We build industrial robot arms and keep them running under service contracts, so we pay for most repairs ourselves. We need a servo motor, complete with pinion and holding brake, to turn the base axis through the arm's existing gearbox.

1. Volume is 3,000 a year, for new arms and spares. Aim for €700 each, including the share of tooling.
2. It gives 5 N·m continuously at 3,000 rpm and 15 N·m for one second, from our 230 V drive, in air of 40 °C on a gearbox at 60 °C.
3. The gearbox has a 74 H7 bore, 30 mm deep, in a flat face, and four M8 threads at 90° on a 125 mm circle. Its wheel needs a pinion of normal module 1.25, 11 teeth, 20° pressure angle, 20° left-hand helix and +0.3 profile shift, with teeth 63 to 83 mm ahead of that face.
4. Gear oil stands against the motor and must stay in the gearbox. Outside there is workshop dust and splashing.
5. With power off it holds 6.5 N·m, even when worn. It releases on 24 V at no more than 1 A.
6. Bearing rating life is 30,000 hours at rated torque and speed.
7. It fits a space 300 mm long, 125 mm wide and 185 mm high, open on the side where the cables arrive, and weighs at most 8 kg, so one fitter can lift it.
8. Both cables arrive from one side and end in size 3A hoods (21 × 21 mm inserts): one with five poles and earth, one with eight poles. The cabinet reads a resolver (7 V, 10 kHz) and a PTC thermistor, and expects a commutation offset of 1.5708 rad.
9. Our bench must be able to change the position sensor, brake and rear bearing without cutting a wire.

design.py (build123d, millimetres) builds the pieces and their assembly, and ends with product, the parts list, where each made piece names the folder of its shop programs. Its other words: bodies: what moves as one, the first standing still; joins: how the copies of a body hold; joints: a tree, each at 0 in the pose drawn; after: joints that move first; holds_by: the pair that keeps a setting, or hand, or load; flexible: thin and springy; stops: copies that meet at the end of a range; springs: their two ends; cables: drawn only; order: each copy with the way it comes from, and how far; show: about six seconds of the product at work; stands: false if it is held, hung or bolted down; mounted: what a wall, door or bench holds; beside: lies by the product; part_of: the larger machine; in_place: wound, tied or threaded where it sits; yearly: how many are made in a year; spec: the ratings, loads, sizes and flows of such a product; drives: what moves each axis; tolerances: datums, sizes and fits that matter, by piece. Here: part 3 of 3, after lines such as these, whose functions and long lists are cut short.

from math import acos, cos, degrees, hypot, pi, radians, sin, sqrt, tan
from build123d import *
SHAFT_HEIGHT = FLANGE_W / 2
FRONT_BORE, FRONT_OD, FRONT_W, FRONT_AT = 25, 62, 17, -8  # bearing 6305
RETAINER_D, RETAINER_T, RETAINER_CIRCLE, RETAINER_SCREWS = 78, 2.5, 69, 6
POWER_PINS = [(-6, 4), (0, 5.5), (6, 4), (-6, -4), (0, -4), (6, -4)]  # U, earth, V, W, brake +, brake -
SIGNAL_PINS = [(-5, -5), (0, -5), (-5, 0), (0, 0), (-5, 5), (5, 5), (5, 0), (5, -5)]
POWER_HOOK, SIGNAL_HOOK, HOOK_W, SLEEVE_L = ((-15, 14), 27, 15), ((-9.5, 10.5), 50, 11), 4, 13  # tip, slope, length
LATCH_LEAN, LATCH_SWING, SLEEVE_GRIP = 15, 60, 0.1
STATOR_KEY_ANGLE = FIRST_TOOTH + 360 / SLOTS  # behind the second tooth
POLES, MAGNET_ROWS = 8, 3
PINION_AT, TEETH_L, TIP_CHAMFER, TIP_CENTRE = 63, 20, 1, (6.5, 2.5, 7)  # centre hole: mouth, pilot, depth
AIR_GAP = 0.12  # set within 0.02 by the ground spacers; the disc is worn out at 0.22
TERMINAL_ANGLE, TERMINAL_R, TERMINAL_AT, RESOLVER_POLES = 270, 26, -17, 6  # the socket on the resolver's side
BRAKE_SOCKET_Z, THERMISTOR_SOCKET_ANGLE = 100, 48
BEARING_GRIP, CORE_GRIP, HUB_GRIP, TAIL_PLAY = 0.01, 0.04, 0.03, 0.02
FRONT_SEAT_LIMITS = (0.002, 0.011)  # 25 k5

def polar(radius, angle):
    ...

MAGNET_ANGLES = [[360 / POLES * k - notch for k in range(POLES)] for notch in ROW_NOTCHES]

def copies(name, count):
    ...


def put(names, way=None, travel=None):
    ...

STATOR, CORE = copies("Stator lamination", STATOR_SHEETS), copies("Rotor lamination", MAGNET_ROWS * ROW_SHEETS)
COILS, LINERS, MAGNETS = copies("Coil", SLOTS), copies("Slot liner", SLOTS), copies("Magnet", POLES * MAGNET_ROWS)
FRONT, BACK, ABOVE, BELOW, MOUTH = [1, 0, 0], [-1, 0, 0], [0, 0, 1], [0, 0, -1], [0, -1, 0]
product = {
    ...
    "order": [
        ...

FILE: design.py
        {"group": "rotor", "steps": [
            put("Shaft-1"), put("Pinion-1", FRONT, 25), put("Pinion pin-1", [0, 1, 0], 15),
            put("Balancing ring-1", BACK, 170), put("Core key-1", [0, 1, 0], 20), *[put(sheet, BACK, 165) for sheet in CORE], put("Balancing ring-2", BACK, 95),
            *[put(magnet, [0, *polar(1, MAGNET_ANGLES[k // POLES][k % POLES])], 10) for k, magnet in enumerate(MAGNETS)],
            {"put": ["Magnet band-1"], "in_place": "wound"}, put("Hub key-1", [0, 1, 0], 20), put("Brake hub-1", BACK, 90),
            # The brake slides onto the hub by hand. With the shaft's collar on a tube anvil, a sleeve presses the rear bearing on by its inner ring, which keeps the brake captive.
            put("@brake", BACK, 80), put(["Rear bearing outer ring-1", "Rear bearing inner ring-1"], BACK, 50), put("Rear circlip-1", BACK, 40)]},
        {"group": "front end", "steps": [
            put("Front shield-1"), put(["Front bearing outer ring-1", "Front bearing inner ring-1"], BACK, 35),
            put("Bearing retainer-1", BACK, 20), put(copies("Retainer screw", RETAINER_SCREWS), BACK, 25), put("Housing O-ring-1", BACK, 10)]},
        {"group": "rear end", "steps": [put("Rear housing-1"), put("Wave spring-1", FRONT, 35), put("Housing O-ring-2", FRONT, 25)]},
        # A connector is put together on its leads, once these have been drawn through gasket, plate and shell.
        *[{"group": f"{name.lower()} connector", "steps": [
            put([f"{name} shell-1", f"{name} latch-1"]), put(f"Insert seal-{k}", MOUTH, 10),
            put([f"{name} insert-1", *copies(f"{name} pin", len(pins))], MOUTH, 30), put(f"Insert screw-{k}", BELOW, 12)]}
          for k, name, pins in ((1, "Power", POWER_PINS), (2, "Signal", SIGNAL_PINS))],
        # The key goes in first; its round nose leads the stack's notch as the stator drops into the hot housing.
        put("Stator housing-1"), put("Stator key-1", [0, *polar(1, STATOR_KEY_ANGLE)], 12), put("@stator", BACK, 120),
        put("@front end", FRONT, 15), put(copies("Front screw", 4), FRONT, 25),
        # The rotor is guided through the stator between centres, with the thermistor leads laid in the brake's open channel. A sleeve on the resolver's shoulder
        # presses it into the front bearing, whose inner ring stands on a tube anvil in the empty seal seat; so no press force crosses the balls of either bearing.
        put("@rotor", BACK, 220), put("Front circlip-1", FRONT, 80), put("Shaft seal-1", FRONT, 70),
        # The rear housing slips over bearing and brake, and the brake is screwed to it from behind. For service it slips off again, and the bearing stays on the shaft.
        put("@rear end", BACK, 65), put(copies("Rear screw", 4), BACK, 30), put(copies("Brake screw", 3), BACK, 30), put("Lead grommet-1", BACK, 25),
        put("Resolver key-1", [0, 1, 0], 10), put(["Resolver rotor-1", "Resolver stator-1"], BACK, 35), put("Resolver nut-1", BACK, 12),
        # Phasing: with the brake released, direct current from U to V and W holds the rotor; clamp and resolver are turned to the offset of 1.5708 rad and screwed fast.
        put("Resolver clamp-1", BACK, 30), put(copies("Clamp screw", 3), BACK, 30),
        put("Lead socket-2", BACK, 25), put("Lead plug-2", [0, *polar(1, THERMISTOR_SOCKET_ANGLE - 90)], 6), put("Resolver plug-1", [0, *polar(1, TERMINAL_ANGLE + 90)], 6),
        put("Housing O-ring-3", BACK, 45), put("Cover-1", BACK, 45), put(copies("Cover screw", 4), BACK, 20),
        put("Earth lug-1", ABOVE, 10), put("Earth washer-1", ABOVE, 10), put("Earth screw-1", ABOVE, 15), put("Lead socket-1", ABOVE, 10), put("Lead plug-1", ABOVE, 6),
        put(["Power gasket-1", "Signal gasket-1"], ABOVE, 10), put(["Power plate-1", "Signal plate-1"], ABOVE, 10),
        put(copies("Power plate screw", 4) + copies("Signal plate screw", 4), ABOVE, 20), put(copies("Foot gasket", 2), ABOVE, 10),
        put("@power connector", ABOVE, 15), put("@signal connector", ABOVE, 15), put(copies("Foot screw", 4), ABOVE, 50),
        put(copies("Latch sleeve", 2), [0, *polar(-1, POWER_HOOK[1] - LATCH_LEAN)], 15),
        put("Label-1", ABOVE, 10), put("Flange O-ring-1", ABOVE, 10),
    ],
    "show": [
        {"move": {"power latch": LATCH_SWING, "signal latch": LATCH_SWING}, "seconds": 0.8},
        {"move": {"brake": AIR_GAP}, "seconds": 0.3},
        {"move": {"shaft": 1080}, "seconds": 2.2},
        {"move": {"shaft": 0}, "seconds": 2.2},
        {"move": {"brake": 0}, "seconds": 0.3},
        {"move": {"power latch": 0, "signal latch": 0}, "seconds": 0.8},
    ],
    "tolerances": {"Shaft": {"features": [
        {"at": [0, 0, FRONT_AT + FRONT_W / 2], "d": FRONT_BORE + BEARING_GRIP, "size": [round(limit - BEARING_GRIP, 3) for limit in FRONT_SEAT_LIMITS]}]}},
    "stands": False,
    "mounted": ["Front shield-1"],
    "part_of": "industrial robot arm",
    "beside": ["Flange O-ring-1"],
    "spec": {
        "size": [271, 110, None], "grams": 7060, "volts": 230, "mates": [["Front shield-1", "PCD 125"]],
        "loads": [{"joint": "shaft", "newton_metres": 15}, {"on": "Pinion-1", "newtons": 2200, "way": [0, 1, 0], "at": [PINION_AT + TEETH_L / 2, 0, SHAFT_HEIGHT]}],
    },
}
